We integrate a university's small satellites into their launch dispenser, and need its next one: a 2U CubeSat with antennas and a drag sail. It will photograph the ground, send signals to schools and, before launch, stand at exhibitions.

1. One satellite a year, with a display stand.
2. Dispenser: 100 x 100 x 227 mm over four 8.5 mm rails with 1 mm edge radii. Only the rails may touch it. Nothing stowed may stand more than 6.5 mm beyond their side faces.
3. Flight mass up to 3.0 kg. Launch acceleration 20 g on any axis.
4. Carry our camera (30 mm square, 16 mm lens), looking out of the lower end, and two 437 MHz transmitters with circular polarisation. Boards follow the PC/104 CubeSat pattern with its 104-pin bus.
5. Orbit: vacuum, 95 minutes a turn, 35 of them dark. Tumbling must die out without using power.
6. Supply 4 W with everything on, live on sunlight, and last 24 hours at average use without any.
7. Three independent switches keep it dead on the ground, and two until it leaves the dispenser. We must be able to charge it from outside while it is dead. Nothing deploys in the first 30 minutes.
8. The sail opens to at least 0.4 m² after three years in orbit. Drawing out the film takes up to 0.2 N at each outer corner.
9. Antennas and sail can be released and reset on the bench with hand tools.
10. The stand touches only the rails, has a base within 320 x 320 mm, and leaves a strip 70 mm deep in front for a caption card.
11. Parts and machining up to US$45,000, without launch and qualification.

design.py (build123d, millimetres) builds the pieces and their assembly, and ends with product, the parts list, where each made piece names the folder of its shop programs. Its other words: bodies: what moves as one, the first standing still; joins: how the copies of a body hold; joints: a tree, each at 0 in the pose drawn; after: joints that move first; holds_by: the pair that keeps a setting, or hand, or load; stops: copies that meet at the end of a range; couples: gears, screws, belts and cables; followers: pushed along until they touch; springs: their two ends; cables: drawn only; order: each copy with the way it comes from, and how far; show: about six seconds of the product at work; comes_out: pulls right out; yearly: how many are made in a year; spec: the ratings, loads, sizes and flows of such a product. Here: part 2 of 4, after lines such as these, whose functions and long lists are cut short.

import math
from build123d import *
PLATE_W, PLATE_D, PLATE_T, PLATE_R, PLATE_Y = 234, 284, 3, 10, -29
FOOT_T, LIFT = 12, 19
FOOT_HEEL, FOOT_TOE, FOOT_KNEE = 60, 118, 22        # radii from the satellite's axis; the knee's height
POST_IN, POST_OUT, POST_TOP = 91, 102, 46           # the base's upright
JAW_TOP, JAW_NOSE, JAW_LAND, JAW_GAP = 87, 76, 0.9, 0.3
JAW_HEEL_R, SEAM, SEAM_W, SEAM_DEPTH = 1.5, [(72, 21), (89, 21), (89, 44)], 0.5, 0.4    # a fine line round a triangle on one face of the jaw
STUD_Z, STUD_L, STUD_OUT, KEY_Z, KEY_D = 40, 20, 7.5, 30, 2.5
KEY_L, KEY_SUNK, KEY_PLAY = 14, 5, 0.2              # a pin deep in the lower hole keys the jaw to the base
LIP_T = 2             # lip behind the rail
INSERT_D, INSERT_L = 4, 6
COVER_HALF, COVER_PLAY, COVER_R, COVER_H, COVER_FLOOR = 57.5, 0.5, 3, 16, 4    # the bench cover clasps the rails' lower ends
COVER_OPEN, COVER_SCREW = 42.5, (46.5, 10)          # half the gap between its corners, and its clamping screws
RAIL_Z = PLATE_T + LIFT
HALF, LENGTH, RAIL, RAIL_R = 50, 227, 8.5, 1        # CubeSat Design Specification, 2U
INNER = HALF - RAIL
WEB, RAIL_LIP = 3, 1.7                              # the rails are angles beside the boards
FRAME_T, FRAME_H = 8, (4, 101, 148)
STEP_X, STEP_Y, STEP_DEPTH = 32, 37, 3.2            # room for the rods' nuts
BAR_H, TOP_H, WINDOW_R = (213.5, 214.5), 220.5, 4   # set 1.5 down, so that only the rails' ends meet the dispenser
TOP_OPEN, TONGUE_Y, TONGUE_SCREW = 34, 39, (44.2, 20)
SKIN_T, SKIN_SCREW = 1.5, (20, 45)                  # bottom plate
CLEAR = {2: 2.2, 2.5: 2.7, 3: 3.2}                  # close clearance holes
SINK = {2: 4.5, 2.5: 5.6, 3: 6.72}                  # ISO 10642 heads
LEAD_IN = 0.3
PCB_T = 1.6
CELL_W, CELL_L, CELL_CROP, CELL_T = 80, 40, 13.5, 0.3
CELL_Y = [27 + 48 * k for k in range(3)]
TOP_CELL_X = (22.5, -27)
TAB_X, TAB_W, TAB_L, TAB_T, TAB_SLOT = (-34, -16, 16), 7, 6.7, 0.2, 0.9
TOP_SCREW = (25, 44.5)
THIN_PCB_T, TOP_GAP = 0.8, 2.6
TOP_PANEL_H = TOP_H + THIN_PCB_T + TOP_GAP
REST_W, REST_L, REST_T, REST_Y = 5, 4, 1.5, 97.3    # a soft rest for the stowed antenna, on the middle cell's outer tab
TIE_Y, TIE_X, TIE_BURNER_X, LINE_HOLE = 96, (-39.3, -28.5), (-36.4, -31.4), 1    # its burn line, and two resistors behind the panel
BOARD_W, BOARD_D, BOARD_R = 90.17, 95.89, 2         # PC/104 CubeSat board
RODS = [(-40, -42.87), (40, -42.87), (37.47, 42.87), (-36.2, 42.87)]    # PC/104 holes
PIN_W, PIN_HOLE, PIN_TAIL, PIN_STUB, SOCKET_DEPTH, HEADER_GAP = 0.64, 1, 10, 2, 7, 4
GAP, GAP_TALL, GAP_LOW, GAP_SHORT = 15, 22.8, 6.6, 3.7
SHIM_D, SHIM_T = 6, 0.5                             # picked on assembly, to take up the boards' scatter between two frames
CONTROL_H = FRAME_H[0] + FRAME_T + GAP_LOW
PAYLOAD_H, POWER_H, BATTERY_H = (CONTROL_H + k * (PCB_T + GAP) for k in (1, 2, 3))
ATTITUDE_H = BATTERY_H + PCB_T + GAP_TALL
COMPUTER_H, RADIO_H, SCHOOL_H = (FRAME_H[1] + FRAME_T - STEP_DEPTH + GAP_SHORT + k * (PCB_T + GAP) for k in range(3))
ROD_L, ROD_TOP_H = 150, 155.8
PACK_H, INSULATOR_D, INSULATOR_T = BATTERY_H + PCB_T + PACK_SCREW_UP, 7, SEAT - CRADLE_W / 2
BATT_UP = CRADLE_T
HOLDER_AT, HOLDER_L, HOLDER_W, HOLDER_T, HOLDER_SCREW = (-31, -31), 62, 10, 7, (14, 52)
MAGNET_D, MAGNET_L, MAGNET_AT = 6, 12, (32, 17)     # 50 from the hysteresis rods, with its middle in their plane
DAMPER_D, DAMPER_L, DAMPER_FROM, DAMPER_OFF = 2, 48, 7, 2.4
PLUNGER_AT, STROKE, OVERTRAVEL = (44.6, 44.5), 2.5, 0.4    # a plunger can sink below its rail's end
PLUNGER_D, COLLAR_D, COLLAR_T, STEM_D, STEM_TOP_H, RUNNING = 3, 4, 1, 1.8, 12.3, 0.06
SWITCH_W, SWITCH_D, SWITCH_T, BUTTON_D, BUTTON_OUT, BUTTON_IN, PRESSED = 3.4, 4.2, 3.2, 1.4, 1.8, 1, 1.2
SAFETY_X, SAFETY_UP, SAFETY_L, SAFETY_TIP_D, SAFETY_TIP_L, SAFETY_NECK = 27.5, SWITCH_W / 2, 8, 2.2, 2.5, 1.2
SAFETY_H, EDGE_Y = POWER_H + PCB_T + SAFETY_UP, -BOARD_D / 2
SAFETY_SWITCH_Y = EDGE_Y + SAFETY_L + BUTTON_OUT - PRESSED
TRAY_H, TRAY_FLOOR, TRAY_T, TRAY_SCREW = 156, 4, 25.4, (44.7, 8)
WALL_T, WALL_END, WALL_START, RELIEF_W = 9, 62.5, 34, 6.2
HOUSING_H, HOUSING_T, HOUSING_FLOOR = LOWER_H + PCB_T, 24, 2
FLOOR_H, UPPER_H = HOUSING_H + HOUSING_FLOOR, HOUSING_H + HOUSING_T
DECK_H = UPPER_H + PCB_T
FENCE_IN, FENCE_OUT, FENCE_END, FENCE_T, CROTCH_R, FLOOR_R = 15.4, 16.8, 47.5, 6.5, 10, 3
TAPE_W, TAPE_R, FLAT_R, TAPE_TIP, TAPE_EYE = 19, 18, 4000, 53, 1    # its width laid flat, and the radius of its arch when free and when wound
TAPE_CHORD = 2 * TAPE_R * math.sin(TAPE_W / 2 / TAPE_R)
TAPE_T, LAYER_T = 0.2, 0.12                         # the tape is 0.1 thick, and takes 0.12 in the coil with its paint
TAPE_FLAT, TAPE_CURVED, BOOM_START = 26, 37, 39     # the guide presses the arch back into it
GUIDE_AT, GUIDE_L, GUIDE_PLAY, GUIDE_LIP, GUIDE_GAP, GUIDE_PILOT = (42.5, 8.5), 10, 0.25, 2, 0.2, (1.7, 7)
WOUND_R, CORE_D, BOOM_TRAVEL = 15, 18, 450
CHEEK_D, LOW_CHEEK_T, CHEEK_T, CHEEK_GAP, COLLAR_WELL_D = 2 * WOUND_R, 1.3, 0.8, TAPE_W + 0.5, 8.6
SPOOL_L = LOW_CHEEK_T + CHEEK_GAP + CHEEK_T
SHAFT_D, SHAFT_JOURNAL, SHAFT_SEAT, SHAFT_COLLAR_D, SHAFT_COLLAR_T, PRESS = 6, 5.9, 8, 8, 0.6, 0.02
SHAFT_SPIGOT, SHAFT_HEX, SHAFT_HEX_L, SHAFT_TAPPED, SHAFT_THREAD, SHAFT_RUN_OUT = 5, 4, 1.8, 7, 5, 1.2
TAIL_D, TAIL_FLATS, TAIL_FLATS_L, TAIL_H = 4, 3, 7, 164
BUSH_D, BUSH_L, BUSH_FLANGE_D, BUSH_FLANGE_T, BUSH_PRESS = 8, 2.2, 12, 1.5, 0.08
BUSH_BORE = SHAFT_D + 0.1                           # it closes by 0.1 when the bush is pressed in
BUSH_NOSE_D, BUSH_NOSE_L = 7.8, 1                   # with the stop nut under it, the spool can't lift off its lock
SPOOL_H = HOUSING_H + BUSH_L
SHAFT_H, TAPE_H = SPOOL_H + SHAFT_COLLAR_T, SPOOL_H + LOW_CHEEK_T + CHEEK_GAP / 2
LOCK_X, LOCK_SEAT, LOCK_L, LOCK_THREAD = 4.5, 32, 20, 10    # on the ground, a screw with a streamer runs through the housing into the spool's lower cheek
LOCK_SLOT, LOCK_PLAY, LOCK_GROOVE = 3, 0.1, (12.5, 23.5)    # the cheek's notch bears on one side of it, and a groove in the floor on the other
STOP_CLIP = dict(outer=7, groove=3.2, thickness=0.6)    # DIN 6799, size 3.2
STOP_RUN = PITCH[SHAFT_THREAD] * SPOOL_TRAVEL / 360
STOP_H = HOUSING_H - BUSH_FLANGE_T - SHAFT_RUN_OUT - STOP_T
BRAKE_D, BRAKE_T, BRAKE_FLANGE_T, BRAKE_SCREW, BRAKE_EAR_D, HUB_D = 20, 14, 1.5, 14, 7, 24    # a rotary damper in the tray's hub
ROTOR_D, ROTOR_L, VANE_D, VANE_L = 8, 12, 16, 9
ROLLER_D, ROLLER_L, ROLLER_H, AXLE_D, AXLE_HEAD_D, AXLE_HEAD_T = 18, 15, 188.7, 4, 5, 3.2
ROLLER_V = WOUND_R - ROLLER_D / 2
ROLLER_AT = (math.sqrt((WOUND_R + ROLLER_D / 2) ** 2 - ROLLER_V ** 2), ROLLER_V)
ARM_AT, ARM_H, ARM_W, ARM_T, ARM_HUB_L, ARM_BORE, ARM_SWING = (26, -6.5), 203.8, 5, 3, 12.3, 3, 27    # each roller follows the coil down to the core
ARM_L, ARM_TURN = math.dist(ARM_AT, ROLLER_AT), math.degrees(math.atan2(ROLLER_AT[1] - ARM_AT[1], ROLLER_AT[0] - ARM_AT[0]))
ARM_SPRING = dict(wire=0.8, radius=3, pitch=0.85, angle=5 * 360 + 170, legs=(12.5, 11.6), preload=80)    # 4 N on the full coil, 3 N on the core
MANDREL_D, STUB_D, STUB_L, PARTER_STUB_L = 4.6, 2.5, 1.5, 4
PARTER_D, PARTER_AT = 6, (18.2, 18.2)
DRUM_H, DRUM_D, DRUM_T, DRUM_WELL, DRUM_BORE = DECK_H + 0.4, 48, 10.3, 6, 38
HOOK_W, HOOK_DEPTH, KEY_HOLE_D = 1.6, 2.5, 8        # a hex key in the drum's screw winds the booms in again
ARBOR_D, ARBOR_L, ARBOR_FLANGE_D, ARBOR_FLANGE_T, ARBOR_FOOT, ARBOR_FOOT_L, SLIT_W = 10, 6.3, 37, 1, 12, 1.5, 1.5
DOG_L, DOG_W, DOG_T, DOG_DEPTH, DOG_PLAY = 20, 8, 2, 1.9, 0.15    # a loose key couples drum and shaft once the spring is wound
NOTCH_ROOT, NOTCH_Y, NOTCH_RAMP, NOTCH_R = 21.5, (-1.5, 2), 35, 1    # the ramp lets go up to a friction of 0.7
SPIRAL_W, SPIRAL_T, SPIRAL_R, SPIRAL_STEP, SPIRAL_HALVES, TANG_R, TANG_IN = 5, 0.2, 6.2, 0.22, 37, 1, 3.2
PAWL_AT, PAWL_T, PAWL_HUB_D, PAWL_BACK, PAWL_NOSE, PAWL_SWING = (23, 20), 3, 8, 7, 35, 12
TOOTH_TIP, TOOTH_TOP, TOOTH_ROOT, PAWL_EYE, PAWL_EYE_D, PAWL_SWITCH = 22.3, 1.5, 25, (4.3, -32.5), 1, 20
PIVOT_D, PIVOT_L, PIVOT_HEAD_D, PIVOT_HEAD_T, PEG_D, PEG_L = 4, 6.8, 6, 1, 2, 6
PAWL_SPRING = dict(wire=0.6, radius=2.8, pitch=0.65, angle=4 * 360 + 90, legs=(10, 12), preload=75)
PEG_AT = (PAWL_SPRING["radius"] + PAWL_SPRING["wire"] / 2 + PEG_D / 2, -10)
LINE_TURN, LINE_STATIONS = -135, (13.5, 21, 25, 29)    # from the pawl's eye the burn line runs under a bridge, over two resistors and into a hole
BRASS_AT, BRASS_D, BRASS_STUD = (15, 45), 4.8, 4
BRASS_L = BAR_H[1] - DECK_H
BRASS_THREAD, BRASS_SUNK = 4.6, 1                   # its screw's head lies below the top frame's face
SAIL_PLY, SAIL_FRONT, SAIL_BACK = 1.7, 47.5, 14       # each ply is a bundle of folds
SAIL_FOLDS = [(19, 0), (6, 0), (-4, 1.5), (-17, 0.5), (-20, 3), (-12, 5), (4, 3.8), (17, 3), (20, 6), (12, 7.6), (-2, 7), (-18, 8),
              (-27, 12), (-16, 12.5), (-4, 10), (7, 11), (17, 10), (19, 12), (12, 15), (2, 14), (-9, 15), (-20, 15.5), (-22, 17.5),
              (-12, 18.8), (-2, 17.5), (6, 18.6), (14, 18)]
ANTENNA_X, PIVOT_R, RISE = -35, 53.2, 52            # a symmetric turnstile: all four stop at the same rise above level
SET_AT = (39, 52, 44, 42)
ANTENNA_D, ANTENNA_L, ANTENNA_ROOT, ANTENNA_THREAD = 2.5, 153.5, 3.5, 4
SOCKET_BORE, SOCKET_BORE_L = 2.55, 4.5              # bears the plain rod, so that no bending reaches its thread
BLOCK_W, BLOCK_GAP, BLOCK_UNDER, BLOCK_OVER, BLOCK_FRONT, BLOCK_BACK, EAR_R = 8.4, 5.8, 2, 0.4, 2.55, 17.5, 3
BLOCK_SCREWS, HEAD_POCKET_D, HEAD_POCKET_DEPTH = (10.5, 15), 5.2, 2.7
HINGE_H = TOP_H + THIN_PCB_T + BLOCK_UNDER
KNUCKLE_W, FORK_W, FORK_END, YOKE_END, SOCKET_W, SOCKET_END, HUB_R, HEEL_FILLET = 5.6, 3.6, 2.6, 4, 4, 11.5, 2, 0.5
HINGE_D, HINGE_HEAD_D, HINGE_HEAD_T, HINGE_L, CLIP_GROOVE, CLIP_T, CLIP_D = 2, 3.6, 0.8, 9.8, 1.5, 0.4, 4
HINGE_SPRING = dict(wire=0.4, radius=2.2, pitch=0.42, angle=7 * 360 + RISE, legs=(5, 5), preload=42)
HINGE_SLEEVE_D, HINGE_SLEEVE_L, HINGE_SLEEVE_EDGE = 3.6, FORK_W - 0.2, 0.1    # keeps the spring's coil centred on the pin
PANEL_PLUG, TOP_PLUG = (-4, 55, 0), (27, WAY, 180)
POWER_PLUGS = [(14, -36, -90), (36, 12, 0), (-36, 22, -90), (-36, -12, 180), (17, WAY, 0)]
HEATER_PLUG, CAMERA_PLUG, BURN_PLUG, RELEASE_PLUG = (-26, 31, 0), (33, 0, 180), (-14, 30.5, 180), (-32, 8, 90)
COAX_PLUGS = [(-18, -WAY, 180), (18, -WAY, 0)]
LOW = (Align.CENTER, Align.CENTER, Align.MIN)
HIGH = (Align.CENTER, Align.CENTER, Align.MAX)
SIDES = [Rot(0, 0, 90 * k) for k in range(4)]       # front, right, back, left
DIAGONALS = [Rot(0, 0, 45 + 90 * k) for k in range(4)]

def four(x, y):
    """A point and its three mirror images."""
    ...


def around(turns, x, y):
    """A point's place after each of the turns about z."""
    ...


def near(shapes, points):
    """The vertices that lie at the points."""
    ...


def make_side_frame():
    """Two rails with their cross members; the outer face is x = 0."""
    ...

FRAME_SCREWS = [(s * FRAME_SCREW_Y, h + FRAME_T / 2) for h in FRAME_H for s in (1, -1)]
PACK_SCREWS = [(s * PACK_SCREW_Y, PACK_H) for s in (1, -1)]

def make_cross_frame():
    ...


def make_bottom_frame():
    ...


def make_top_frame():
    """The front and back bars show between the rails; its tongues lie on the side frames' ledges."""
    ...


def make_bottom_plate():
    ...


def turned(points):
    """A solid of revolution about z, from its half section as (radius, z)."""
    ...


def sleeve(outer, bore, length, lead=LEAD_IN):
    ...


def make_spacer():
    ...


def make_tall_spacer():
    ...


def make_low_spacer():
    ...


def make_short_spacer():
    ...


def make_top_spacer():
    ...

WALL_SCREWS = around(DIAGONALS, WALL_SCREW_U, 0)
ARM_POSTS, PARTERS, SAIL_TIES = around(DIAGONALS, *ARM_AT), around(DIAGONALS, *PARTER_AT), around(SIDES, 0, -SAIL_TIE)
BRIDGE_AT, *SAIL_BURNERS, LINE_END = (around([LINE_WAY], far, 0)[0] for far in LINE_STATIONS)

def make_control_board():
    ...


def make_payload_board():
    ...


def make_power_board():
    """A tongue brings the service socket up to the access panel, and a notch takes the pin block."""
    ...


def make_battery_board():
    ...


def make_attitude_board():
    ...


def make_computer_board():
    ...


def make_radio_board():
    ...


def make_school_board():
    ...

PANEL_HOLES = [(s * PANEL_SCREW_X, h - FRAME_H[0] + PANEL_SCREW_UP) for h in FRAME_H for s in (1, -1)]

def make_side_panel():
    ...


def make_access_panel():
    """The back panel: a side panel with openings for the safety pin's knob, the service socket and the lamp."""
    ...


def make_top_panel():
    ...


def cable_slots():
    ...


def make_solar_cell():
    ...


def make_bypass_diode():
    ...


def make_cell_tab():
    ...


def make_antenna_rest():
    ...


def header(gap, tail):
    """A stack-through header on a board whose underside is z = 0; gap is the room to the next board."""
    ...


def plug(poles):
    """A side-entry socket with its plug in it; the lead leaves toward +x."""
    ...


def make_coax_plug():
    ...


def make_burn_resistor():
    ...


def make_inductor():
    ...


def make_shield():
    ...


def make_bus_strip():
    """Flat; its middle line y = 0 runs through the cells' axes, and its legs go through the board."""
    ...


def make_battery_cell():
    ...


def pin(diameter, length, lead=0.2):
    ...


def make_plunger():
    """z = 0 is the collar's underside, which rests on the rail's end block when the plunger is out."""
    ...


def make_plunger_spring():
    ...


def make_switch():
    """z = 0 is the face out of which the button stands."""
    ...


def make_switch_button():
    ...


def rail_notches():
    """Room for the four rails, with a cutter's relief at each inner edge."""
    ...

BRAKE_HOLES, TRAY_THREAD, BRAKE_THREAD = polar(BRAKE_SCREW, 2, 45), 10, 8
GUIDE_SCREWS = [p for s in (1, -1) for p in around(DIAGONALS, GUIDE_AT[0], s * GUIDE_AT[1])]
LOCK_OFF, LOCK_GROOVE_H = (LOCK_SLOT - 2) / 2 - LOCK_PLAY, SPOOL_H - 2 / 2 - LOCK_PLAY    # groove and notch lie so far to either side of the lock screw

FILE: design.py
def make_boom_housing():
    """A cross with a fence along each tape, and four walls that carry the upper plate."""
    with BuildPart() as housing:
        with BuildSketch() as cross:
            for turn in (45, -45):
                Rectangle(2 * FENCE_END, 2 * FENCE_OUT, rotation=turn)
                Rectangle(2 * WALL_END, WALL_T, rotation=turn)
            Rectangle(2 * FENCE_OUT, LOCK_SEAT, align=(Align.CENTER, Align.MAX))    # a lug for the lock screw
            fillet([v for v in cross.vertices() if abs(v.Y + LOCK_SEAT) < 0.01 and abs(v.X) < FENCE_OUT], FLOOR_R)
            fillet(near(cross.vertices(), around(DIAGONALS, FENCE_OUT, FENCE_OUT)), CROTCH_R)
            fillet(near(cross.vertices(), [p for s in (1, -1) for p in around(DIAGONALS, FENCE_END, s * WALL_T / 2)]), FLOOR_R)
        extrude(amount=FENCE_T)
        with BuildSketch(Plane.XY.offset(HOUSING_FLOOR)):    # room for spool, rollers and guides
            for turn in (45, -45):
                Rectangle(2 * WALL_END, 2 * FENCE_IN, rotation=turn)
        extrude(amount=FENCE_T, mode=Mode.SUBTRACT)
        with BuildSketch():
            with Locations(*[turn * Pos((WALL_START + WALL_END) / 2, 0) for turn in DIAGONALS]):
                Rectangle(WALL_END - WALL_START, WALL_T)
        extrude(amount=HOUSING_T)
        extrude(rail_notches(), HOUSING_T, mode=Mode.SUBTRACT)
        extrude(cable_slots(), HOUSING_T, mode=Mode.SUBTRACT)
        for diameter, points in ((CLEAR[3], WALL_SCREWS), (STUB_D, PARTERS), (ARM_BORE, ARM_POSTS), (BUSH_D, [(0, 0)])):
            with Locations(*points):
                Hole(diameter / 2)
        with Locations(*[Pos(x, y) * Rot(180, 0, 0) for x, y in GUIDE_SCREWS]):
            CounterSinkHole(CLEAR[2] / 2, SINK[2] / 2, HOUSING_FLOOR, 90)
        with BuildSketch(Plane.XY.offset(HOUSING_FLOOR)):    # the lock screw's groove and thread
            with Locations((LOCK_X - LOCK_OFF, -sum(LOCK_GROOVE) / 2)):
                SlotCenterToCenter(LOCK_GROOVE[1] - LOCK_GROOVE[0], LOCK_SLOT, rotation=90)
        extrude(amount=LOCK_GROOVE_H - FLOOR_H, mode=Mode.SUBTRACT)
        with Locations(Plane.XZ.offset(LOCK_SEAT) * Pos(LOCK_X, SPOOL_H - HOUSING_H)):
            Hole(2 / 2, LOCK_THREAD)
    return housing.part


def tape_section(radius):
    """Across the tape, arched to a radius: its convex face is toward +x, at x = TAPE_T in the middle."""
    angle = TAPE_W / 2 / radius
    sag, half = round(radius * (1 - math.cos(angle)), 2), round(radius * math.sin(angle), 2)
    with BuildSketch() as section:
        with BuildLine():
            ThreePointArc((-sag, -half), (0, 0), (-sag, half))
            Line((-sag, half), (TAPE_T - sag, half))
            ThreePointArc((TAPE_T - sag, half), (TAPE_T, 0), (TAPE_T - sag, -half))
            Line((TAPE_T - sag, -half), (-sag, -half))
        make_face()
    return section.sketch.face()


def make_boom():
    """The arched free end of a tape, along x."""
    with BuildPart() as tape:
        extrude(Plane.YZ.offset(BOOM_START) * tape_section(TAPE_R), TAPE_TIP - BOOM_START, dir=(1, 0, 0))
        with Locations((TAPE_TIP - 2 * TAPE_EYE, 0, 0)):    # for the sail's corner loop
            Cylinder(TAPE_EYE / 2, TAPE_W, rotation=(90, 0, 0), mode=Mode.SUBTRACT)
    return tape.part


def tape_run(u, v):
    """Flat from (u, v), then arched where it enters its guide."""
    stations = ((u, v, FLAT_R), (TAPE_FLAT, WOUND_R, FLAT_R), (TAPE_CURVED, WOUND_R, TAPE_R), (BOOM_START, WOUND_R, TAPE_R))
    with BuildPart() as tape:
        loft([Plane.YZ.offset(x) * Pos(y, 0) * tape_section(radius) for x, y, radius in stations], ruled=True)
    return tape.part


def make_long_run():
    """It leaves the coil straight, from under the next diagonal's roller."""
    return tape_run(ROLLER_V, ROLLER_AT[0] - ROLLER_D / 2 - 2 * TAPE_T)


def make_short_run():
    """It peels off the coil round its roller."""
    with BuildPart() as tape:
        with BuildSketch():
            with Locations(ROLLER_AT):
                Circle(ROLLER_D / 2 + TAPE_T)
                Circle(ROLLER_D / 2, mode=Mode.SUBTRACT)
                with Locations((0, -TAPE_T)):
                    Rectangle(ROLLER_D, ROLLER_D, align=(Align.MAX, Align.MIN), mode=Mode.INTERSECT)
        extrude(amount=TAPE_W / 2, both=True)
        add(tape_run(ROLLER_AT[0], WOUND_R))
    return tape.part


def make_boom_guide():
    """It stands between wall and fence: a horn fills the tape's hollow, and a lip reaches over each edge. y is v, and z = 0 the tape's middle."""
    foot, horn = FLOOR_H - TAPE_H, pin(2 * (TAPE_R - GUIDE_PLAY), GUIDE_L, 0.5)
    with BuildPart() as guide:
        with BuildSketch(Plane.YZ) as block:
            with Locations((WALL_T / 2 + GUIDE_GAP, foot)):
                Rectangle(FENCE_IN - WALL_T / 2 - 2 * GUIDE_GAP, UPPER_H - FLOOR_H - GUIDE_GAP / 2, align=Align.MIN)
        extrude(amount=GUIDE_L / 2, both=True)
        with BuildSketch(Plane.YZ):
            with Locations((WOUND_R - TAPE_R, 0)):
                Circle(TAPE_R + TAPE_T + GUIDE_PLAY)
                Rectangle(4 * TAPE_R, TAPE_CHORD + 2 * GUIDE_PLAY, mode=Mode.INTERSECT)
                Rectangle(2 * TAPE_R, TAPE_CHORD - 2 * GUIDE_LIP, align=(Align.MIN, Align.CENTER))
        extrude(amount=GUIDE_L / 2, both=True, mode=Mode.SUBTRACT)
        with Locations(Plane.YZ.offset(-GUIDE_L / 2) * Pos(WOUND_R - TAPE_R, 0)):    # the horn, with a lead-in at each end
            add(horn)
        extrude(block.sketch, GUIDE_L / 2, both=True, mode=Mode.INTERSECT)
        with Locations((0, GUIDE_AT[1], foot)):
            Cylinder(GUIDE_PILOT[0] / 2, GUIDE_PILOT[1], align=LOW, mode=Mode.SUBTRACT)
    return guide.part


def make_tape_coil():
    with BuildPart() as coil:
        Cylinder(WOUND_R, TAPE_W)
        Hole(CORE_D / 2)
    return coil.part


ROOT_SUNK = 0.3                                     # each of four screws holds two tapes' roots, below the core's face
ROOTS = [turn * Pos(CORE_D / 2, 0, TAPE_H - SPOOL_H) * Rot(0, 90, 0) for turn in SIDES]


def make_spool():
    with BuildPart() as spool:
        Cylinder(CORE_D / 2, SPOOL_L, align=LOW)
        Cylinder(CHEEK_D / 2, LOW_CHEEK_T, align=LOW)
        with Locations((0, 0, SPOOL_L)):
            Cylinder(CHEEK_D / 2, CHEEK_T, align=HIGH)
        Cylinder(COLLAR_WELL_D / 2, SHAFT_COLLAR_T, align=LOW, mode=Mode.SUBTRACT)
        Hole(SHAFT_D / 2)
        chamfer(spool.edges().filter_by(GeomType.CIRCLE).group_by(SortBy.RADIUS)[0], LEAD_IN)
        with BuildSketch():    # the lock screw's notch
            with Locations((LOCK_X + LOCK_OFF, -sum(LOCK_GROOVE) / 2)):
                SlotCenterToCenter(LOCK_GROOVE[1] - LOCK_GROOVE[0], LOCK_SLOT, rotation=90)
        extrude(amount=LOW_CHEEK_T, mode=Mode.SUBTRACT)
        with Locations(*ROOTS):
            CounterSinkHole(2 / 2, SINK[2] / 2 + ROOT_SUNK, (CORE_D - SHAFT_D) / 2 + 1, 90)
    return spool.part


def make_bush():
    """Of a static-dissipative grade, so that shaft, spool and tapes bleed their charge to the housing."""
    with BuildPart() as bush:
        Cylinder((BUSH_D + BUSH_PRESS) / 2, BUSH_L, align=LOW)
        chamfer(bush.edges().filter_by(GeomType.CIRCLE).sort_by(Axis.Z)[-1], LEAD_IN)
        Cylinder(BUSH_FLANGE_D / 2, BUSH_FLANGE_T, align=HIGH)
        Cylinder(BUSH_NOSE_D / 2, BUSH_FLANGE_T + BUSH_NOSE_L, align=HIGH)
        Hole(BUSH_BORE / 2)
    return bush.part


def double_flat(diameter, across):
    with BuildSketch() as section:
        Circle(diameter / 2)
        Rectangle(2 * diameter, across, mode=Mode.INTERSECT)
    return section.sketch


# Along the spool's shaft, from the upper face of its collar
SPIGOT_AT, HEX_AT = DRUM_H + DRUM_WELL - SHAFT_H, DRUM_H + DRUM_T - DOG_DEPTH - SHAFT_H
THREAD_AT, THREAD_END, TAIL_END = (h - SHAFT_H for h in (HOUSING_H - BUSH_FLANGE_T, STOP_H - STOP_RUN, TAIL_H))
SHAFT_TOP, GROOVE_W = HEX_AT + SHAFT_HEX_L, STOP_CLIP["thickness"] + 0.05


def make_spool_shaft():
    """Pressed into the spool. The drum turns on the spigot; the hexagon takes the drum's key, the thread the stop nut, and the tail's flats the damper."""
    with BuildPart() as shaft:
        for diameter, low, high in ((SHAFT_JOURNAL, THREAD_AT, SPIGOT_AT), (SHAFT_SPIGOT - RUNNING, SPIGOT_AT, HEX_AT), (SHAFT_D + PRESS, 0, SHAFT_SEAT),
                                    (SHAFT_COLLAR_D, -SHAFT_COLLAR_T, 0), (SHAFT_THREAD, THREAD_END, THREAD_AT),
                                    (STOP_CLIP["groove"], THREAD_END - GROOVE_W, THREAD_END), (TAIL_D, TAIL_END, THREAD_END - GROOVE_W)):
            with Locations((0, 0, low)):
                Cylinder(diameter / 2, high - low, align=LOW)
        chamfer(shaft.edges().filter_by(GeomType.CIRCLE).sort_by(Axis.Z)[0], LEAD_IN)
        with Locations(*[(0, s * TAIL_FLATS, TAIL_END) for s in (1, -1)]):
            Box(TAIL_D, TAIL_FLATS, TAIL_FLATS_L, align=LOW, mode=Mode.SUBTRACT)
        with BuildSketch(Plane.XY.offset(HEX_AT)):
            RegularPolygon((SHAFT_HEX - RUNNING) / 2, 6, major_radius=False)
        extrude(amount=SHAFT_HEX_L)
        with Locations((0, 0, SHAFT_TOP)):
            Hole(2.5 / 2, SHAFT_TAPPED)
    return shaft.part


def make_rotary_damper():
    """z = 0 is the flange's seat."""
    with BuildPart() as case:
        with BuildSketch():
            Circle(BRAKE_D / 2)
            SlotCenterToCenter(2 * BRAKE_SCREW, BRAKE_EAR_D, rotation=45)
            with Locations(*BRAKE_HOLES):
                Circle(CLEAR[2.5] / 2, mode=Mode.SUBTRACT)
        extrude(amount=-BRAKE_FLANGE_T)
        Cylinder(BRAKE_D / 2, BRAKE_T, align=LOW)
        with Locations((0, 0, BRAKE_T)):
            Hole((ROTOR_D + RUNNING) / 2, ROTOR_L)
        with Locations((0, 0, BRAKE_T - ROTOR_L)):    # the oil chamber
            Cylinder(VANE_D / 2 + RUNNING, VANE_L + RUNNING, align=LOW, mode=Mode.SUBTRACT)
    return case.part


def make_damper_rotor():
    with BuildPart() as rotor:
        Cylinder(ROTOR_D / 2, ROTOR_L, align=HIGH)
        with Locations((0, 0, -ROTOR_L)):
            Cylinder(VANE_D / 2, VANE_L, align=LOW)
        extrude(double_flat(TAIL_D + RUNNING, TAIL_FLATS + RUNNING), -TAIL_FLATS_L, mode=Mode.SUBTRACT)
        chamfer(rotor.faces().sort_by(Axis.Z)[-1].inner_wires()[0].edges(), 2 * LEAD_IN)
    return rotor.part


def make_roller():
    return sleeve(ROLLER_D, AXLE_D, ROLLER_L)


AXLE_L, AXLE_JOURNAL = ARM_H - ROLLER_H + 0.1, AXLE_D - 0.1


def make_roller_axle():
    """z = 0 is the shoulder under the arm; the roller lies on the head, and the spring presses on its side."""
    with BuildPart() as axle:
        Cylinder((ARM_BORE + PRESS) / 2, ARM_T, align=LOW)
        chamfer(axle.edges().filter_by(GeomType.CIRCLE).sort_by(Axis.Z)[-1], LEAD_IN)
        Cylinder(AXLE_JOURNAL / 2, AXLE_L, align=HIGH)
        with Locations((0, 0, -AXLE_L)):
            Cylinder(AXLE_HEAD_D / 2, AXLE_HEAD_T, align=HIGH)
    return axle.part


def make_roller_arm():
    """Its origin is its pivot, at the lever's underside."""
    with BuildPart() as arm:
        with BuildSketch():
            with Locations((ARM_L / 2, 0)):
                SlotCenterToCenter(ARM_L, ARM_W)
        extrude(amount=ARM_T)
        Cylinder(ARM_W / 2, ARM_HUB_L, align=HIGH)
        with Locations((0, 0), (ARM_L, 0)):
            Hole(ARM_BORE / 2)
    return arm.part


def standing_post(foot_d, foot_l, steps):
    """Its foot is pressed into the housing, and its tip stands in the upper plate; steps: (diameter, height) above the foot."""
    with BuildPart() as post:
        Cylinder((foot_d + PRESS) / 2, foot_l, align=HIGH)
        Cylinder((STUB_D - RUNNING) / 2, steps[-1][1] + STUB_L, align=LOW)
        ends = post.edges().filter_by(GeomType.CIRCLE).sort_by(Axis.Z)
        chamfer(ends[0], LEAD_IN)
        chamfer(post.edges().filter_by(GeomType.CIRCLE).sort_by(Axis.Z)[-1], 2 * LEAD_IN)
        for diameter, height in steps:
            Cylinder(diameter / 2, height, align=LOW)
    return post.part


MANDREL_L, ARM_POST_L, PARTER_L = ARM_H - ARM_HUB_L - FLOOR_H, HOUSING_T - HOUSING_FLOOR, HOUSING_T - FENCE_T


def make_arm_post():
    return standing_post(ARM_BORE, HOUSING_FLOOR, [(MANDREL_D, MANDREL_L), (ARM_BORE - RUNNING, ARM_POST_L)])


def make_parting_post():
    return standing_post(STUB_D, PARTER_STUB_L, [(PARTER_D, PARTER_L)])


def ramp(x):
    """How far the flanks of the drum's notch have opened at x."""
    return (x - NOTCH_ROOT) * math.tan(math.radians(NOTCH_RAMP))


def make_spring_drum():
    """A bell over the power spring. It turns free on the shaft to wind the spring, until its key is dropped in."""
    out = DRUM_D / 2 + 2
    with BuildPart() as drum:
        Cylinder(DRUM_D / 2, DRUM_T, align=LOW)
        with BuildSketch():    # the well, with a slot for the power spring's outer hook
            Circle(DRUM_BORE / 2)
            with Locations((-DRUM_BORE / 2, 0)):
                SlotOverall(2 * HOOK_DEPTH, HOOK_W)
        extrude(amount=DRUM_WELL, mode=Mode.SUBTRACT)
        with BuildSketch() as notch:    # its ramp throws the pawl out once the line is gone
            Polygon((NOTCH_ROOT, NOTCH_Y[0]), (out, NOTCH_Y[0] - ramp(out)), (out, NOTCH_Y[1] + ramp(out)), (NOTCH_ROOT, NOTCH_Y[1]), align=None)
            fillet(notch.vertices().group_by(Axis.X)[0], NOTCH_R)
            Circle(SHAFT_SPIGOT / 2)
        extrude(amount=DRUM_T, mode=Mode.SUBTRACT)
        with BuildSketch(Plane.XY.offset(DRUM_T)):    # the key's pocket
            SlotOverall(DOG_L, DOG_W)
        extrude(amount=-DOG_DEPTH, mode=Mode.SUBTRACT)
    return drum.part


def make_drum_key():
    with BuildPart() as key:
        with BuildSketch():
            SlotOverall(DOG_L - DOG_PLAY, DOG_W - DOG_PLAY)
            RegularPolygon(SHAFT_HEX / 2, 6, major_radius=False, mode=Mode.SUBTRACT)
        extrude(amount=DOG_T)
    return key.part


def make_spring_arbor():
    """The shaft's upper bearing. Its square foot is keyed in the release board, its slit takes the spring's tang, and its flange closes the drum."""
    with BuildPart() as arbor:
        with BuildSketch():
            RectangleRounded(ARBOR_FOOT, ARBOR_FOOT, BOARD_R)
        extrude(amount=-ARBOR_FOOT_L)
        Cylinder(ARBOR_D / 2, ARBOR_L, align=LOW)
        Box(ARBOR_D, SLIT_W, ARBOR_L, align=(Align.MIN, Align.CENTER, Align.MIN), mode=Mode.SUBTRACT)
        Cylinder(ARBOR_FLANGE_D / 2, ARBOR_FLANGE_T, align=LOW)
        Hole(SHAFT_D / 2)
    return arbor.part


# The power spring's middle line: a tang in the arbor's slit, half circles that grow outward, and a hook in the drum's wall.
# Each end lies on the side that it presses on.
SPIRAL_HOOK, TANG_Y, HOOK_Y = DRUM_BORE / 2 + HOOK_DEPTH - 1, (SPIRAL_T - SLIT_W) / 2, (HOOK_W - SPIRAL_T) / 2
SPIRAL_RADII = [SPIRAL_R + SPIRAL_STEP * k for k in range(SPIRAL_HALVES)]
TANG_TURN = math.degrees(math.asin((TANG_Y + TANG_R) / (SPIRAL_R - TANG_R)))
HOOK_TURN = math.degrees(math.asin((HOOK_Y + TANG_R) / (SPIRAL_RADII[-1] + TANG_R)))
TANG_X = (SPIRAL_R - TANG_R) * math.cos(math.radians(TANG_TURN))
HOOK_L = SPIRAL_HOOK - (SPIRAL_RADII[-1] + TANG_R) * math.cos(math.radians(HOOK_TURN))
SPIRAL_BENDS = [(TANG_R, 90 + TANG_TURN), *zip(SPIRAL_RADII, [180 - TANG_TURN, *[180] * (SPIRAL_HALVES - 2), 180 - HOOK_TURN]), (TANG_R, HOOK_TURN - 90)]


def make_power_spring():
    with BuildPart() as spring:
        with BuildSketch():
            with BuildLine():
                edge = Line((TANG_IN, TANG_Y), (TANG_X, TANG_Y))
                for radius, angle in SPIRAL_BENDS:
                    edge = JernArc(edge @ 1, edge % 1, radius, angle)
                Line(edge @ 1, edge @ 1 + (edge % 1) * HOOK_L)
            trace(line_width=SPIRAL_T)
        extrude(amount=SPIRAL_W)
    return spring.part


def make_pawl():
    """Its origin is its pivot; the tooth points to -x, into the drum."""
    px, py = PAWL_AT
    root, tip = TOOTH_ROOT - px, TOOTH_TIP - px
    roots = [(root, TOOTH_TOP + ramp(TOOTH_ROOT) - py), (root, NOTCH_Y[0] - ramp(TOOTH_ROOT) - py)]
    with BuildPart() as pawl:
        with BuildSketch() as outline:
            Polygon((root, -PAWL_HUB_D), roots[0], (tip, TOOTH_TOP - py), (tip, NOTCH_Y[0] - ramp(TOOTH_TIP) - py), roots[1],
                    (root, -PAWL_NOSE), (PAWL_BACK, -PAWL_NOSE), (PAWL_BACK, PAWL_HUB_D / 2), (-PAWL_HUB_D / 2, PAWL_HUB_D / 2),
                    (-PAWL_HUB_D / 2, -PAWL_HUB_D / 4), align=None)
            fillet(near(outline.vertices(), [*roots, (root, -PAWL_HUB_D)]), NOTCH_R)
            fillet(outline.vertices().group_by(Axis.Y)[-1], PAWL_HUB_D / 2 - 1)
            fillet(outline.vertices().group_by(Axis.Y)[0], 2)
        extrude(amount=PAWL_T)
        Hole(PIVOT_D / 2)
        with Locations(PEG_AT):
            Hole(PEG_D / 2)
        with Locations((*PAWL_EYE, PAWL_T), Pos(*PAWL_EYE) * Rot(180, 0, 0)):    # eased at both ends, so that it doesn't chafe the line
            CounterSinkHole(PAWL_EYE_D / 2, PAWL_EYE_D, PAWL_T, 90)
    return pawl.part


PIVOT_THREAD = 4.8


def make_pawl_post():
    with BuildPart() as post:
        Cylinder((PIVOT_D - RUNNING) / 2, PIVOT_L, align=LOW)
        chamfer(post.edges().filter_by(GeomType.CIRCLE).sort_by(Axis.Z)[0], 0.2)
        with Locations((0, 0, PIVOT_L)):
            Cylinder(PIVOT_HEAD_D / 2, PIVOT_HEAD_T, align=LOW)
        Cylinder(2 / 2, PIVOT_THREAD, align=LOW, mode=Mode.SUBTRACT)
    return post.part


def coil_ends(wire, radius, pitch, angle, legs, preload):
    """Tip, root, root and tip of a torsion spring's legs. It winds anticlockwise up z from (0, -radius)."""
    turn, rise = math.radians(angle), pitch * angle / 720
    first, last = Vector(0, -radius, -rise), Vector(radius * math.sin(turn), -radius * math.cos(turn), rise)
    return [first - Vector(legs[0], 0), first, last, last + Vector(math.cos(turn), math.sin(turn)) * legs[1]]


def torsion_spring(sizes):
    tip, first, last, end = coil_ends(**sizes)
    quarters = math.ceil(sizes["angle"] / 90)
    turns = [math.radians(sizes["angle"]) * k / (2 * quarters) for k in range(2 * quarters + 1)]
    points = [(sizes["radius"] * math.sin(t), -sizes["radius"] * math.cos(t), first.Z + sizes["pitch"] * t / (2 * math.pi)) for t in turns]
    slope = sizes["pitch"] / (2 * math.pi * sizes["radius"])
    with BuildPart() as spring:
        with BuildLine() as path:
            Line(tip, first)
            for k in range(0, 2 * quarters, 2):
                Spline(*points[k:k + 3], tangents=[(math.cos(t), math.sin(t), slope * (0 < t < turns[-1])) for t in (turns[k], turns[k + 2])])
            Line(last, end)
        with BuildSketch(Plane(tip, z_dir=first - tip)):
            Circle(sizes["wire"] / 2)
        sweep(path=path.wire())
    return spring.part


def make_pawl_spring():
    return torsion_spring(PAWL_SPRING)


def make_arm_spring():
    return torsion_spring(ARM_SPRING)

def make_sail():
    """One quadrant, folded to and fro, as it lies in the front pocket."""
    edge = WALL_T / 2 * math.sqrt(2) + 1
    with BuildPart() as sail:
        with BuildSketch(Plane.XZ):
            for a, b in zip(SAIL_FOLDS, SAIL_FOLDS[1:]):
                with Locations((0, SAIL_PLY / 2)):
                    SlotCenterPoint(((a[0] + b[0]) / 2, (a[1] + b[1]) / 2), b, SAIL_PLY)
        extrude(amount=SAIL_FRONT)
        with BuildSketch():
            Polygon((edge - SAIL_FRONT, -SAIL_FRONT), (SAIL_FRONT - edge, -SAIL_FRONT), (SAIL_BACK - edge, -SAIL_BACK), (edge - SAIL_BACK, -SAIL_BACK), align=None)
        extrude(amount=TRAY_T, mode=Mode.INTERSECT)
    return sail.part


def make_brass_post():
    with BuildPart() as post:
        Cylinder(BRASS_D / 2, BRASS_L, align=LOW)
        Cylinder(STUB_D / 2, BRASS_STUD, align=HIGH)
        chamfer(post.edges().filter_by(GeomType.CIRCLE).sort_by(Axis.Z)[0], LEAD_IN)
        with Locations((0, 0, BRASS_L)):
            Hole(2.5 / 2, BRASS_THREAD)
    return post.part


# ================================================================ antennas; the block's and the knuckle's origin is the hinge, its axis x
def make_hinge_block():
    with BuildPart() as block:
        with BuildSketch(Plane.YZ) as side:
            Circle(EAR_R)
            with Locations((0, -BLOCK_UNDER)):
                Rectangle(BLOCK_BACK, BLOCK_UNDER + BLOCK_OVER, align=Align.MIN)
            fillet([v for v in side.vertices() if 1 < v.X < EAR_R and abs(v.Y) > 0.1], HEEL_FILLET)
            Circle(HINGE_D / 2, mode=Mode.SUBTRACT)
        extrude(amount=BLOCK_W / 2, both=True)
        with Locations((0, BLOCK_FRONT, 0)):
            Box(BLOCK_GAP, 3 * EAR_R, 3 * EAR_R, align=(Align.CENTER, Align.MAX, Align.CENTER), mode=Mode.SUBTRACT)
        with Locations((0, 0, BLOCK_OVER)):
            Box(BLOCK_GAP, BLOCK_BACK, EAR_R, align=LOW, mode=Mode.SUBTRACT)
        with Locations((0, 0, -BLOCK_UNDER)):
            Box(BLOCK_GAP, BLOCK_BACK, EAR_R, align=HIGH, mode=Mode.SUBTRACT)
        with Locations(*[(0, y) for y in BLOCK_SCREWS]):
            Hole(2 / 2)
    return block.part


def make_knuckle():
    """The socket points along z. The heel lands on the hinge block when the antenna has risen."""
    with BuildPart() as knuckle:
        with BuildSketch(Plane.YZ) as side:
            Circle(EAR_R)
            with Locations(Rot(0, 0, RISE - 90) * Pos(0, BLOCK_OVER)):
                Rectangle(3 * EAR_R, 2 * EAR_R, align=(Align.CENTER, Align.MAX), mode=Mode.SUBTRACT)
            Rectangle(2 * EAR_R, 3 * EAR_R, align=(Align.MAX, Align.CENTER), mode=Mode.SUBTRACT)
            Circle(HUB_R)
            Rectangle(SOCKET_W, SOCKET_END, align=(Align.CENTER, Align.MIN))
            fillet([v for v in side.vertices() if v.X > 0 and (abs(math.hypot(v.X, v.Y) - HUB_R) < 0.01 and v.Y < -0.1 or 1 < v.Y < EAR_R)], HEEL_FILLET)
            Circle(HINGE_D / 2, mode=Mode.SUBTRACT)
        extrude(amount=KNUCKLE_W / 2, both=True)
        with Locations((0, 0, FORK_END)):
            Box(FORK_W, 3 * EAR_R, 3 * EAR_R, align=HIGH, mode=Mode.SUBTRACT)
        with Locations(*[(s * SOCKET_W, 0, YOKE_END) for s in (1, -1)]):
            Box(SOCKET_W, 2 * SOCKET_W, SOCKET_END, align=LOW, mode=Mode.SUBTRACT)
        with Locations((0, 0, SOCKET_END)):
            Hole(ANTENNA_D / 2, SOCKET_END - FORK_END)
            Hole(SOCKET_BORE / 2, SOCKET_BORE_L)
    return knuckle.part


def make_antenna():
    return pin(ANTENNA_D, ANTENNA_L, LEAD_IN)


GROOVE_AT, HINGE_SHANK = BLOCK_W + 0.1, HINGE_D - 0.04


def make_hinge_pin():
    with BuildPart() as part:
        Cylinder(HINGE_SHANK / 2, HINGE_L, align=LOW)
        chamfer(part.edges().filter_by(GeomType.CIRCLE).sort_by(Axis.Z)[-1], LEAD_IN)
        Cylinder(HINGE_HEAD_D / 2, HINGE_HEAD_T, align=HIGH)
        with BuildSketch(Plane.XY.offset(GROOVE_AT)):    # DIN 6799, size 1.5
            Circle(HINGE_D)
            Circle(CLIP_GROOVE / 2, mode=Mode.SUBTRACT)
        extrude(amount=CLIP_T + 0.05, mode=Mode.SUBTRACT)
    return part.part


def make_hinge_spring():
    return torsion_spring(HINGE_SPRING)


def make_hinge_sleeve():
    return sleeve(HINGE_SLEEVE_D, HINGE_D, HINGE_SLEEVE_L, HINGE_SLEEVE_EDGE)


def e_clip(outer, groove, thickness):
    """DIN 6799; it goes on toward +x."""
    with BuildPart() as clip:
        with BuildSketch():
            Circle(outer / 2)
            Circle(groove / 2, mode=Mode.SUBTRACT)
            Rectangle(outer, groove * 0.85, align=(Align.MIN, Align.CENTER), mode=Mode.SUBTRACT)
        extrude(amount=thickness)
    return clip.part


# ================================================================ stand; a foot's x is the radius from the satellite's axis
RAIL_IN_U, RAIL_OUT_U = INNER * math.sqrt(2), HALF * math.sqrt(2)
STUD_TIP, KEY_TIP = POST_OUT + STUD_OUT - STUD_L, POST_OUT - KEY_SUNK - KEY_L


def make_foot_base():
    """Its flat top carries the rail's end, and holds the plunger in where there is one."""
    with BuildPart() as base:
        with BuildSketch(Plane.XZ) as side:
            Polygon((FOOT_HEEL, 0), (FOOT_TOE, 0), (FOOT_TOE, JAW_LAND), (POST_OUT, FOOT_KNEE), (POST_OUT, POST_TOP), (POST_IN, POST_TOP),
                    (POST_IN, LIFT), (FOOT_HEEL, LIFT), align=None)
            fillet(near(side.vertices(), [(POST_IN, LIFT)]), JAW_HEEL_R)
        extrude(amount=FOOT_T / 2, both=True)
        with BuildSketch(Plane.XY.offset(LIFT)):    # lips behind the rail's end
            Polygon((FOOT_HEEL, FOOT_HEEL - RAIL_IN_U), (RAIL_IN_U + FOOT_T / 2, FOOT_T / 2), (FOOT_HEEL, FOOT_T / 2), align=None)
            mirror(about=Plane.XZ)
        extrude(amount=LIP_T)
        with Locations(Plane.YZ.offset(POST_OUT)):
            with Locations((0, STUD_Z)):
                Hole(3.4 / 2, POST_OUT - POST_IN)
            with Locations((0, KEY_Z)):
                Hole(KEY_D / 2, POST_OUT - POST_IN)
        with Locations(Plane.YZ.offset(POST_IN) * Pos(0, STUD_Z)):
            Cylinder(INSERT_D / 2, INSERT_L, align=LOW, mode=Mode.SUBTRACT)
    return base.part


def make_foot_jaw():
    back, nose = POST_IN - JAW_GAP, RAIL_OUT_U - FOOT_T / 2 + JAW_LAND
    with BuildPart() as jaw:
        with BuildSketch(Plane.XZ) as side:
            Polygon((nose, LIFT), (back, LIFT), (back, POST_TOP + JAW_GAP), (POST_OUT, POST_TOP + JAW_GAP),
                    (POST_OUT, POST_TOP + JAW_GAP + JAW_LAND), (JAW_NOSE, JAW_TOP), (nose, JAW_TOP), align=None)
            fillet(near(side.vertices(), [(back, LIFT)]), JAW_HEEL_R)
        extrude(amount=FOOT_T / 2, both=True)
        with Locations(((RAIL_IN_U + RAIL_OUT_U) / 2, 0)):
            Box(RAIL, RAIL, JAW_TOP, rotation=(0, 0, 45), align=LOW, mode=Mode.SUBTRACT)
        with Locations(Plane.YZ.offset(STUD_TIP) * Pos(0, STUD_Z)):    # the stud's tip pushes here
            Cylinder(3.4 / 2, POST_IN - STUD_TIP, align=LOW, mode=Mode.SUBTRACT)
        with Locations(Plane.YZ.offset(POST_IN) * Pos(0, KEY_Z)):    # it slides on the key
            Hole((KEY_D + KEY_PLAY) / 2, POST_IN - KEY_TIP + 1)
        with BuildSketch(Plane.XZ.offset(-FOOT_T / 2)):
            triangle = Polygon(*SEAM, align=None)
            offset(triangle, -SEAM_W, mode=Mode.SUBTRACT)
        extrude(amount=SEAM_DEPTH, mode=Mode.SUBTRACT)
    return jaw.part


def make_bench_cover():
    """Its floor holds both plungers in, and two screws clamp the rails between its corners."""
    with BuildPart() as cover:
        with BuildSketch():
            RectangleRounded(2 * COVER_HALF, 2 * COVER_HALF, COVER_R)
        extrude(amount=COVER_H)
        with BuildSketch(Plane.XY.offset(COVER_FLOOR)):
            Rectangle(2 * (HALF + COVER_PLAY), 2 * (HALF + COVER_PLAY))
        extrude(amount=COVER_H, mode=Mode.SUBTRACT)
        with BuildSketch(Plane.XY.offset(COVER_FLOOR - 1)):    # clear of panels and screw heads, so that it touches only the rails' ends
            Rectangle(2 * COVER_OPEN, 4 * HALF)
            Rectangle(4 * HALF, 2 * COVER_OPEN)
        extrude(amount=COVER_H, mode=Mode.SUBTRACT)
        with Locations(Plane.YZ.offset(COVER_HALF)):
            with Locations(*[(s * COVER_SCREW[0], COVER_SCREW[1]) for s in (1, -1)]):
                Hole(3 / 2, COVER_HALF - HALF)
    return cover.part


def make_display_plate():
    with BuildPart() as plate:
        with BuildSketch():
            RectangleRounded(PLATE_W, PLATE_D, PLATE_R)
        extrude(amount=PLATE_T)
    return plate.part


# ================================================================ standard parts
def pan_screw(d, length):
    """ISO 7045."""
    high = {2: 1.6, 2.5: 2.1, 3: 2.4}[d]
    head = {2: 2, 2.5: 2.5, 3: 2.8}[d]
    with BuildPart() as screw:
        add(turned([(0, -length), (0.38 * d, -length), (d / 2, 0.12 * d - length), (d / 2, 0), (head, 0), (head, 0.45 * high), (0.85 * head, 0.8 * high), (0.6 * head, high), (0, high)]))
        with Locations((0, 0, high), Pos(0, 0, high) * Rot(0, 0, 90)):
            Box(d, d / 4, high * 0.6, align=HIGH, mode=Mode.SUBTRACT)
    return screw.part


def socketed(points, top, across):
    with BuildPart() as screw:
        add(turned(points))
        with BuildSketch(Plane.XY.offset(top)):
            RegularPolygon(across / 2, 6, major_radius=False)
        extrude(amount=-0.55 * across, mode=Mode.SUBTRACT)
    return screw.part


def sunk_screw(d, length):
    """ISO 10642."""
    return socketed([(0, -length), (0.4 * d, -length), (d / 2, 0.1 * d - length), (d / 2, (d - SINK[d]) / 2), (SINK[d] / 2, 0), (0, 0)], 0, d * 2 / 3)


def raised_screw(length):
    """ISO 7047, M2."""
    with BuildPart() as screw:
        add(turned([(0, -length), (0.8, -length), (1, 0.2 - length), (1, -1.25), (1.9, -0.35), (1.9, 0), (1.4, 0.25), (0.7, 0.45), (0, 0.5)]))
        with Locations((0, 0, 0.5), Pos(0, 0, 0.5) * Rot(0, 0, 90)):
            Box(2, 0.5, 1, align=HIGH, mode=Mode.SUBTRACT)
    return screw.part


def cap_screw(length):
    """ISO 4762, M2.5."""
    d, head, across = 2.5, 2.25, 2
    return socketed([(0, -length), (0.38 * d, -length), (d / 2, 0.12 * d - length), (d / 2, 0), (head, 0), (head, 0.9 * d), (head - 0.08 * d, d), (0, d)], d, across)


def button_screw(length):
    """ISO 7380, M3."""
    return socketed([(0, -length), (1.15, -length), (1.5, 0.35 - length), (1.5, 0), (2.85, 0), (2.85, 0.25), (2.6, 0.66), (2, 1.25), (1.25, 1.65), (0, 1.65)], 1.65, 2)


def make_stud():
    """ISO 4026, M3."""
    return socketed([(0, -STUD_L), (1.15, -STUD_L), (1.5, 0.35 - STUD_L), (1.5, 0), (0, 0)], 0, 1.5)


def hex_nut(d, across, high):
    """ISO 4032 and ISO 4035."""
    edge, corner, bevel = across / 2 - 0.05, 0.58 * across, 0.06 * across
    with BuildPart() as nut:
        with BuildSketch():
            RegularPolygon(across / 2, 6, major_radius=False)
        extrude(amount=high)
        add(turned([(d / 2, 0), (edge, 0), (corner, bevel), (corner, high - bevel), (edge, high), (d / 2, high)]), mode=Mode.INTERSECT)
    return nut.part


def ring(outer, bore, low, high):
    return turned([(bore / 2, low), (outer / 2, low), (outer / 2, high), (bore / 2, high)])


# ================================================================ places
SAT = Pos(0, 0, RAIL_Z)
INSIDE = SAT * SIDES[2]
FLIP = Rot(180, 0, 0)
ALONG_X = Rot(0, 90, 0)    # turns z to x


def spots(points, h, turn=Location()):
    return [INSIDE * Pos(x, y, h) * turn for x, y in points]


def level(h):
    return INSIDE * Pos(0, 0, h)


def on_top(place, spot, thickness=PCB_T):
    return place * Pos(spot[0], spot[1], thickness) * Rot(0, 0, spot[2])


def under(place, spot):
    return place * Pos(spot[0], spot[1], 0) * Rot(0, 0, spot[2]) * FLIP


FRAMES = [SAT * turn * Pos(HALF, 0, 0) for turn in (SIDES[0], SIDES[2])]
PANELS = [SAT * turn * Pos(0, -HALF, FRAME_H[0]) * Rot(90, 0, 0) for turn in SIDES]
CELLS = [panel * Pos(0, y, PCB_T) for panel in PANELS for y in CELL_Y] + spots([(x, 0) for x in TOP_CELL_X], TOP_PANEL_H + PCB_T, SIDES[3])
HINGES = [SAT * turn * Pos(ANTENNA_X, -PIVOT_R, HINGE_H) for turn in SIDES]
KNUCKLES = [place * Rot(90 - angle, 0, 0) for place, angle in zip(HINGES, SET_AT)]
HINGE_COILS = [place * Rot((RISE - angle) / 2, 0, 0) * Plane((0, 0, 0), x_dir=(0, -1, 0), z_dir=(-1, 0, 0)).location for place, angle in zip(HINGES, SET_AT)]
FEET = [Pos(0, 0, PLATE_T) * turn for turn in DIAGONALS]
COVER = FEET[0]    # turned by 45 degrees, the bench cover lies between the feet's heels
PLUNGERS = [SAT * turn * Pos(*PLUNGER_AT, FRAME_H[0] + STROKE) for turn in (SIDES[0], SIDES[2])]    # held in by the feet
PAWL = INSIDE * Pos(*PAWL_AT, DECK_H + 0.1)
PAWL_COIL = PAWL * Pos(0, 0, (PAWL_T + PIVOT_L - 0.1) / 2) * FLIP
LYING = Rot(0, -90, 0)    # a switch on its side, with its button toward -x
SWITCHES = [*[place * Pos(0, 0, CONTROL_H - SWITCH_T - FRAME_H[0] - STROKE) * FLIP for place in PLUNGERS], level(SAFETY_H) * Pos(SAFETY_X, SAFETY_SWITCH_Y) * SIDES[1] * LYING,
            level(DECK_H + SWITCH_W / 2) * Pos(*PAWL_AT) * Rot(0, 0, PAWL_SWING) * Pos(PAWL_BACK, -PAWL_SWITCH) * LYING]
SAFETY = level(SAFETY_H) * Pos(SAFETY_X, EDGE_Y) * Rot(-90, 0, 0)
BOOMS = [SAT * turn * Pos(0, 0, TAPE_H) for turn in DIAGONALS]
GUIDES = [place * Pos(GUIDE_AT[0], 0) * Rot(0, 0, turn) for turn in (0, 180) for place in BOOMS]
ARMS = [SAT * turn * Pos(*ARM_AT, ARM_H) * Rot(0, 0, ARM_TURN) for turn in DIAGONALS]
ARM_LEG = ARM_TURN - math.degrees(math.asin((ARM_SPRING["radius"] + ARM_SPRING["wire"] / 2 + AXLE_HEAD_D / 2) / ARM_L))
ARM_COILS = [SAT * turn * Pos(*ARM_AT, FLOOR_H + MANDREL_L / 2) * Rot(0, 0, ARM_LEG - 180) for turn in DIAGONALS]
PLUGS_4 = [under(level(TOP_PANEL_H), TOP_PLUG), on_top(level(POWER_H), POWER_PLUGS[4]), on_top(level(BATTERY_H), HEATER_PLUG)]
PLUGS_6 = [under(level(PAYLOAD_H), CAMERA_PLUG), on_top(level(COMPUTER_H), BURN_PLUG), on_top(level(UPPER_H), RELEASE_PLUG),
           *[under(panel, PANEL_PLUG) for panel in PANELS], *[on_top(level(POWER_H), spot) for spot in POWER_PLUGS[:4]]]
PLUGS_RF = [on_top(level(RADIO_H), COAX_PLUGS[0]), on_top(level(SCHOOL_H), COAX_PLUGS[1]), on_top(level(TOP_H), COAX_PLUGS[0], THIN_PCB_T),
            on_top(level(RADIO_H), COAX_PLUGS[1])]
BURNERS = [*[under(panel, (x, TIE_Y, 0)) for panel in PANELS for x in TIE_BURNER_X], *[on_top(level(UPPER_H), (*spot, LINE_TURN + 90)) for spot in SAIL_BURNERS]]
POWER_COIL = level(DRUM_H + DRUM_WELL - 0.2) * FLIP
LOCK = level(SPOOL_H) * Pos(LOCK_X, -LOCK_SEAT) * Rot(90, 0, 0)
HOLDER, MAGNET = spots([HOLDER_AT, MAGNET_AT], ATTITUDE_H + PCB_T)
CELL_AXIS_H = BATTERY_H + PCB_T + BATT_UP
PACK_TIES = [place * Pos(-WEB, y, h) * ALONG_X for place in FRAMES for y, h in PACK_SCREWS]
KEY_H = DRUM_H + DRUM_T - DOG_DEPTH

if __name__ == "__main__":
    side_frame, cross_frame, side_panel, cell, tab, diode = make_side_frame(), make_cross_frame(), make_side_panel(), make_solar_cell(), make_cell_tab(), make_bypass_diode()
    spacer, tall, low, short, top_spacer = make_spacer(), make_tall_spacer(), make_low_spacer(), make_short_spacer(), make_top_spacer()
    stack_header, plug_4, plug_6, plug_rf, inductor, shield = header(GAP, PIN_TAIL), plug(4), plug(6), make_coax_plug(), make_inductor(), make_shield()
    battery, strip, damper = make_battery_cell(), make_bus_strip(), pin(DAMPER_D, DAMPER_L - 1, 0.1)
    plunger, plunger_spring, switch, button = make_plunger(), make_plunger_spring(), make_switch(), make_switch_button()
    boom, long_run, short_run, guide, parter = make_boom(), make_long_run(), make_short_run(), make_boom_guide(), make_parting_post()
    roller, axle, arm, arm_post, arm_spring = make_roller(), make_roller_axle(), make_roller_arm(), make_arm_post(), make_arm_spring()
    pawl_post, sail, brass_post, rest, burner = make_pawl_post(), make_sail(), make_brass_post(), make_antenna_rest(), make_burn_resistor()
    block, knuckle, antenna, hinge_pin, hinge_spring = make_hinge_block(), make_knuckle(), make_antenna(), make_hinge_pin(), make_hinge_spring()
    hinge_sleeve, clip, key = make_hinge_sleeve(), e_clip(CLIP_D, CLIP_GROOVE, CLIP_T), ring(KEY_D, KEY_D - 1, 0, KEY_L)
    base, jaw, stud, nut, washer, insert = make_foot_base(), make_foot_jaw(), make_stud(), hex_nut(3, 5.5, 2.4), ring(7, 3.2, 0, 0.5), ring(INSERT_D, 3, -INSERT_L, 0)
    rod = turned([(0, -ROD_L), (1.15, -ROD_L), (1.5, 0.35 - ROD_L), (1.5, 0), (0, 0)])
    m2x3, m2x5, m25x5, m25x8, m3x20 = pan_screw(2, 3), pan_screw(2, 5), pan_screw(2.5, 5), pan_screw(2.5, 8), pan_screw(3, 20)
    s2x4, s25x8, r2x12, shim = sunk_screw(2, 4), sunk_screw(2.5, 8), raised_screw(12), ring(SHIM_D, 3.05, 0, SHIM_T)
    s2x8, s25x6, s25x10, s25x20, s3x8, b3x35 = sunk_screw(2, 8), sunk_screw(2.5, 6), sunk_screw(2.5, 10), sunk_screw(2.5, 20), sunk_screw(3, 8), button_screw(35)
    b3x8, insulator, m3x10 = button_screw(8), ring(INSULATOR_D, CLEAR[3], -INSULATOR_T, 0), pan_screw(3, 10)

    assembly = Compound(children=[
        Pos(0, PLATE_Y) * make_display_plate(),  # Display plate-1
        *[foot * base for foot in FEET],  # Foot base
        *[foot * jaw for foot in FEET],  # Foot jaw
        *[foot * Pos(POST_IN, 0, STUD_Z) * Rot(0, -90, 0) * insert for foot in FEET],  # Foot insert
        *[foot * Pos(POST_OUT + STUD_OUT, 0, STUD_Z) * ALONG_X * stud for foot in FEET],  # Foot stud
        *[foot * Pos(POST_OUT, 0, STUD_Z) * ALONG_X * washer for foot in FEET],  # Foot washer
        *[foot * Pos(POST_OUT + 0.5, 0, STUD_Z) * ALONG_X * nut for foot in FEET],  # Foot nut
        *[foot * Pos(KEY_TIP, 0, KEY_Z) * ALONG_X * key for foot in FEET],  # Foot key
        COVER * make_bench_cover(),  # Bench cover-1
        *[COVER * Pos(COVER_HALF, s * COVER_SCREW[0], COVER_SCREW[1]) * ALONG_X * m3x10 for s in (1, -1)],  # Cover screw

        *[place * side_frame for place in FRAMES],  # Side frame
        level(FRAME_H[0]) * make_bottom_frame(),  # Bottom frame-1
        *[level(h) * cross_frame for h in FRAME_H[1:]],  # Cross frame
        level(BAR_H[1]) * make_top_frame(),  # Top frame-1
        level(FRAME_H[0] - SKIN_T) * make_bottom_plate(),  # Bottom plate-1
        *[place * Pos(0, y, h) * ALONG_X * s3x8 for place in FRAMES for y, h in FRAME_SCREWS],  # Frame screw
        *[place * s25x6 for place in spots(four(*TONGUE_SCREW), TOP_H)],  # Top frame screw
        *[place * m25x5 for place in spots(four(*SKIN_SCREW), FRAME_H[0] - SKIN_T, FLIP)],  # Bottom plate screw

        *[PANELS[k] * side_panel for k in (0, 1, 3)],  # Side panel
        PANELS[2] * make_access_panel(),  # Access panel-1
        level(TOP_PANEL_H) * make_top_panel(),  # Top panel-1
        *[place * cell for place in CELLS],  # Solar cell
        *[place * Pos(-CELL_W / 2, CELL_L / 2) * diode for place in CELLS],  # Bypass diode
        *[place * Pos(x, (CELL_L + TAB_L) / 2) * tab for place in CELLS for x in TAB_X],  # Cell tab
        *[place * Pos(ANTENNA_X, REST_Y, PCB_T + TAB_T) * rest for place in PANELS],  # Antenna rest
        *[place * Pos(x, y, PCB_T) * m25x5 for place in PANELS[0::2] for x, y in PANEL_HOLES[:4]],  # Short panel screw
        *[place * Pos(x, y, PCB_T) * m25x8 for place in PANELS[1::2] for x, y in PANEL_HOLES[:4]],  # Long panel screw
        *[place * top_spacer for place in spots(four(*TOP_SCREW), TOP_H + THIN_PCB_T)],  # Top spacer
        *[place * r2x12 for place in spots(four(*TOP_SCREW), TOP_PANEL_H + PCB_T)],  # Top panel screw

        *[place * rod for place in spots(RODS, ROD_TOP_H)],  # Stack rod
        *[place * nut for place in spots(RODS, FRAME_H[2] + FRAME_T - STEP_DEPTH)],  # Stack nut
        *[place * spacer for h in (CONTROL_H, PAYLOAD_H, POWER_H, COMPUTER_H, RADIO_H) for place in spots(RODS, h + PCB_T)],  # Spacer
        *[place * tall for place in spots(RODS, BATTERY_H + PCB_T)],  # Tall spacer
        *[place * low for h in (CONTROL_H, FRAME_H[1]) for place in spots(RODS, h - GAP_LOW + SHIM_T)],  # Low spacer
        *[place * short for h in (COMPUTER_H, FRAME_H[2]) for place in spots(RODS, h - GAP_SHORT + SHIM_T)],  # Short spacer
        *[place * shim for h in (CONTROL_H - GAP_LOW, ATTITUDE_H + PCB_T, COMPUTER_H - GAP_SHORT, SCHOOL_H + PCB_T) for place in spots(RODS, h)],  # Stack shim
        level(CONTROL_H) * make_control_board(),  # Control board-1
        level(PAYLOAD_H) * make_payload_board(),  # Payload board-1
        level(POWER_H) * make_power_board(),  # Power board-1
        level(BATTERY_H) * make_battery_board(),  # Battery board-1
        level(ATTITUDE_H) * make_attitude_board(),  # Attitude board-1
        level(COMPUTER_H) * make_computer_board(),  # Computer board-1
        level(RADIO_H) * make_radio_board(),  # Radio board-1
        level(SCHOOL_H) * make_school_board(),  # School transmitter board-1
        level(CONTROL_H) * header(GAP, PIN_STUB),  # End header-1
        level(BATTERY_H) * header(GAP_TALL, PIN_TAIL),  # Tall header-1
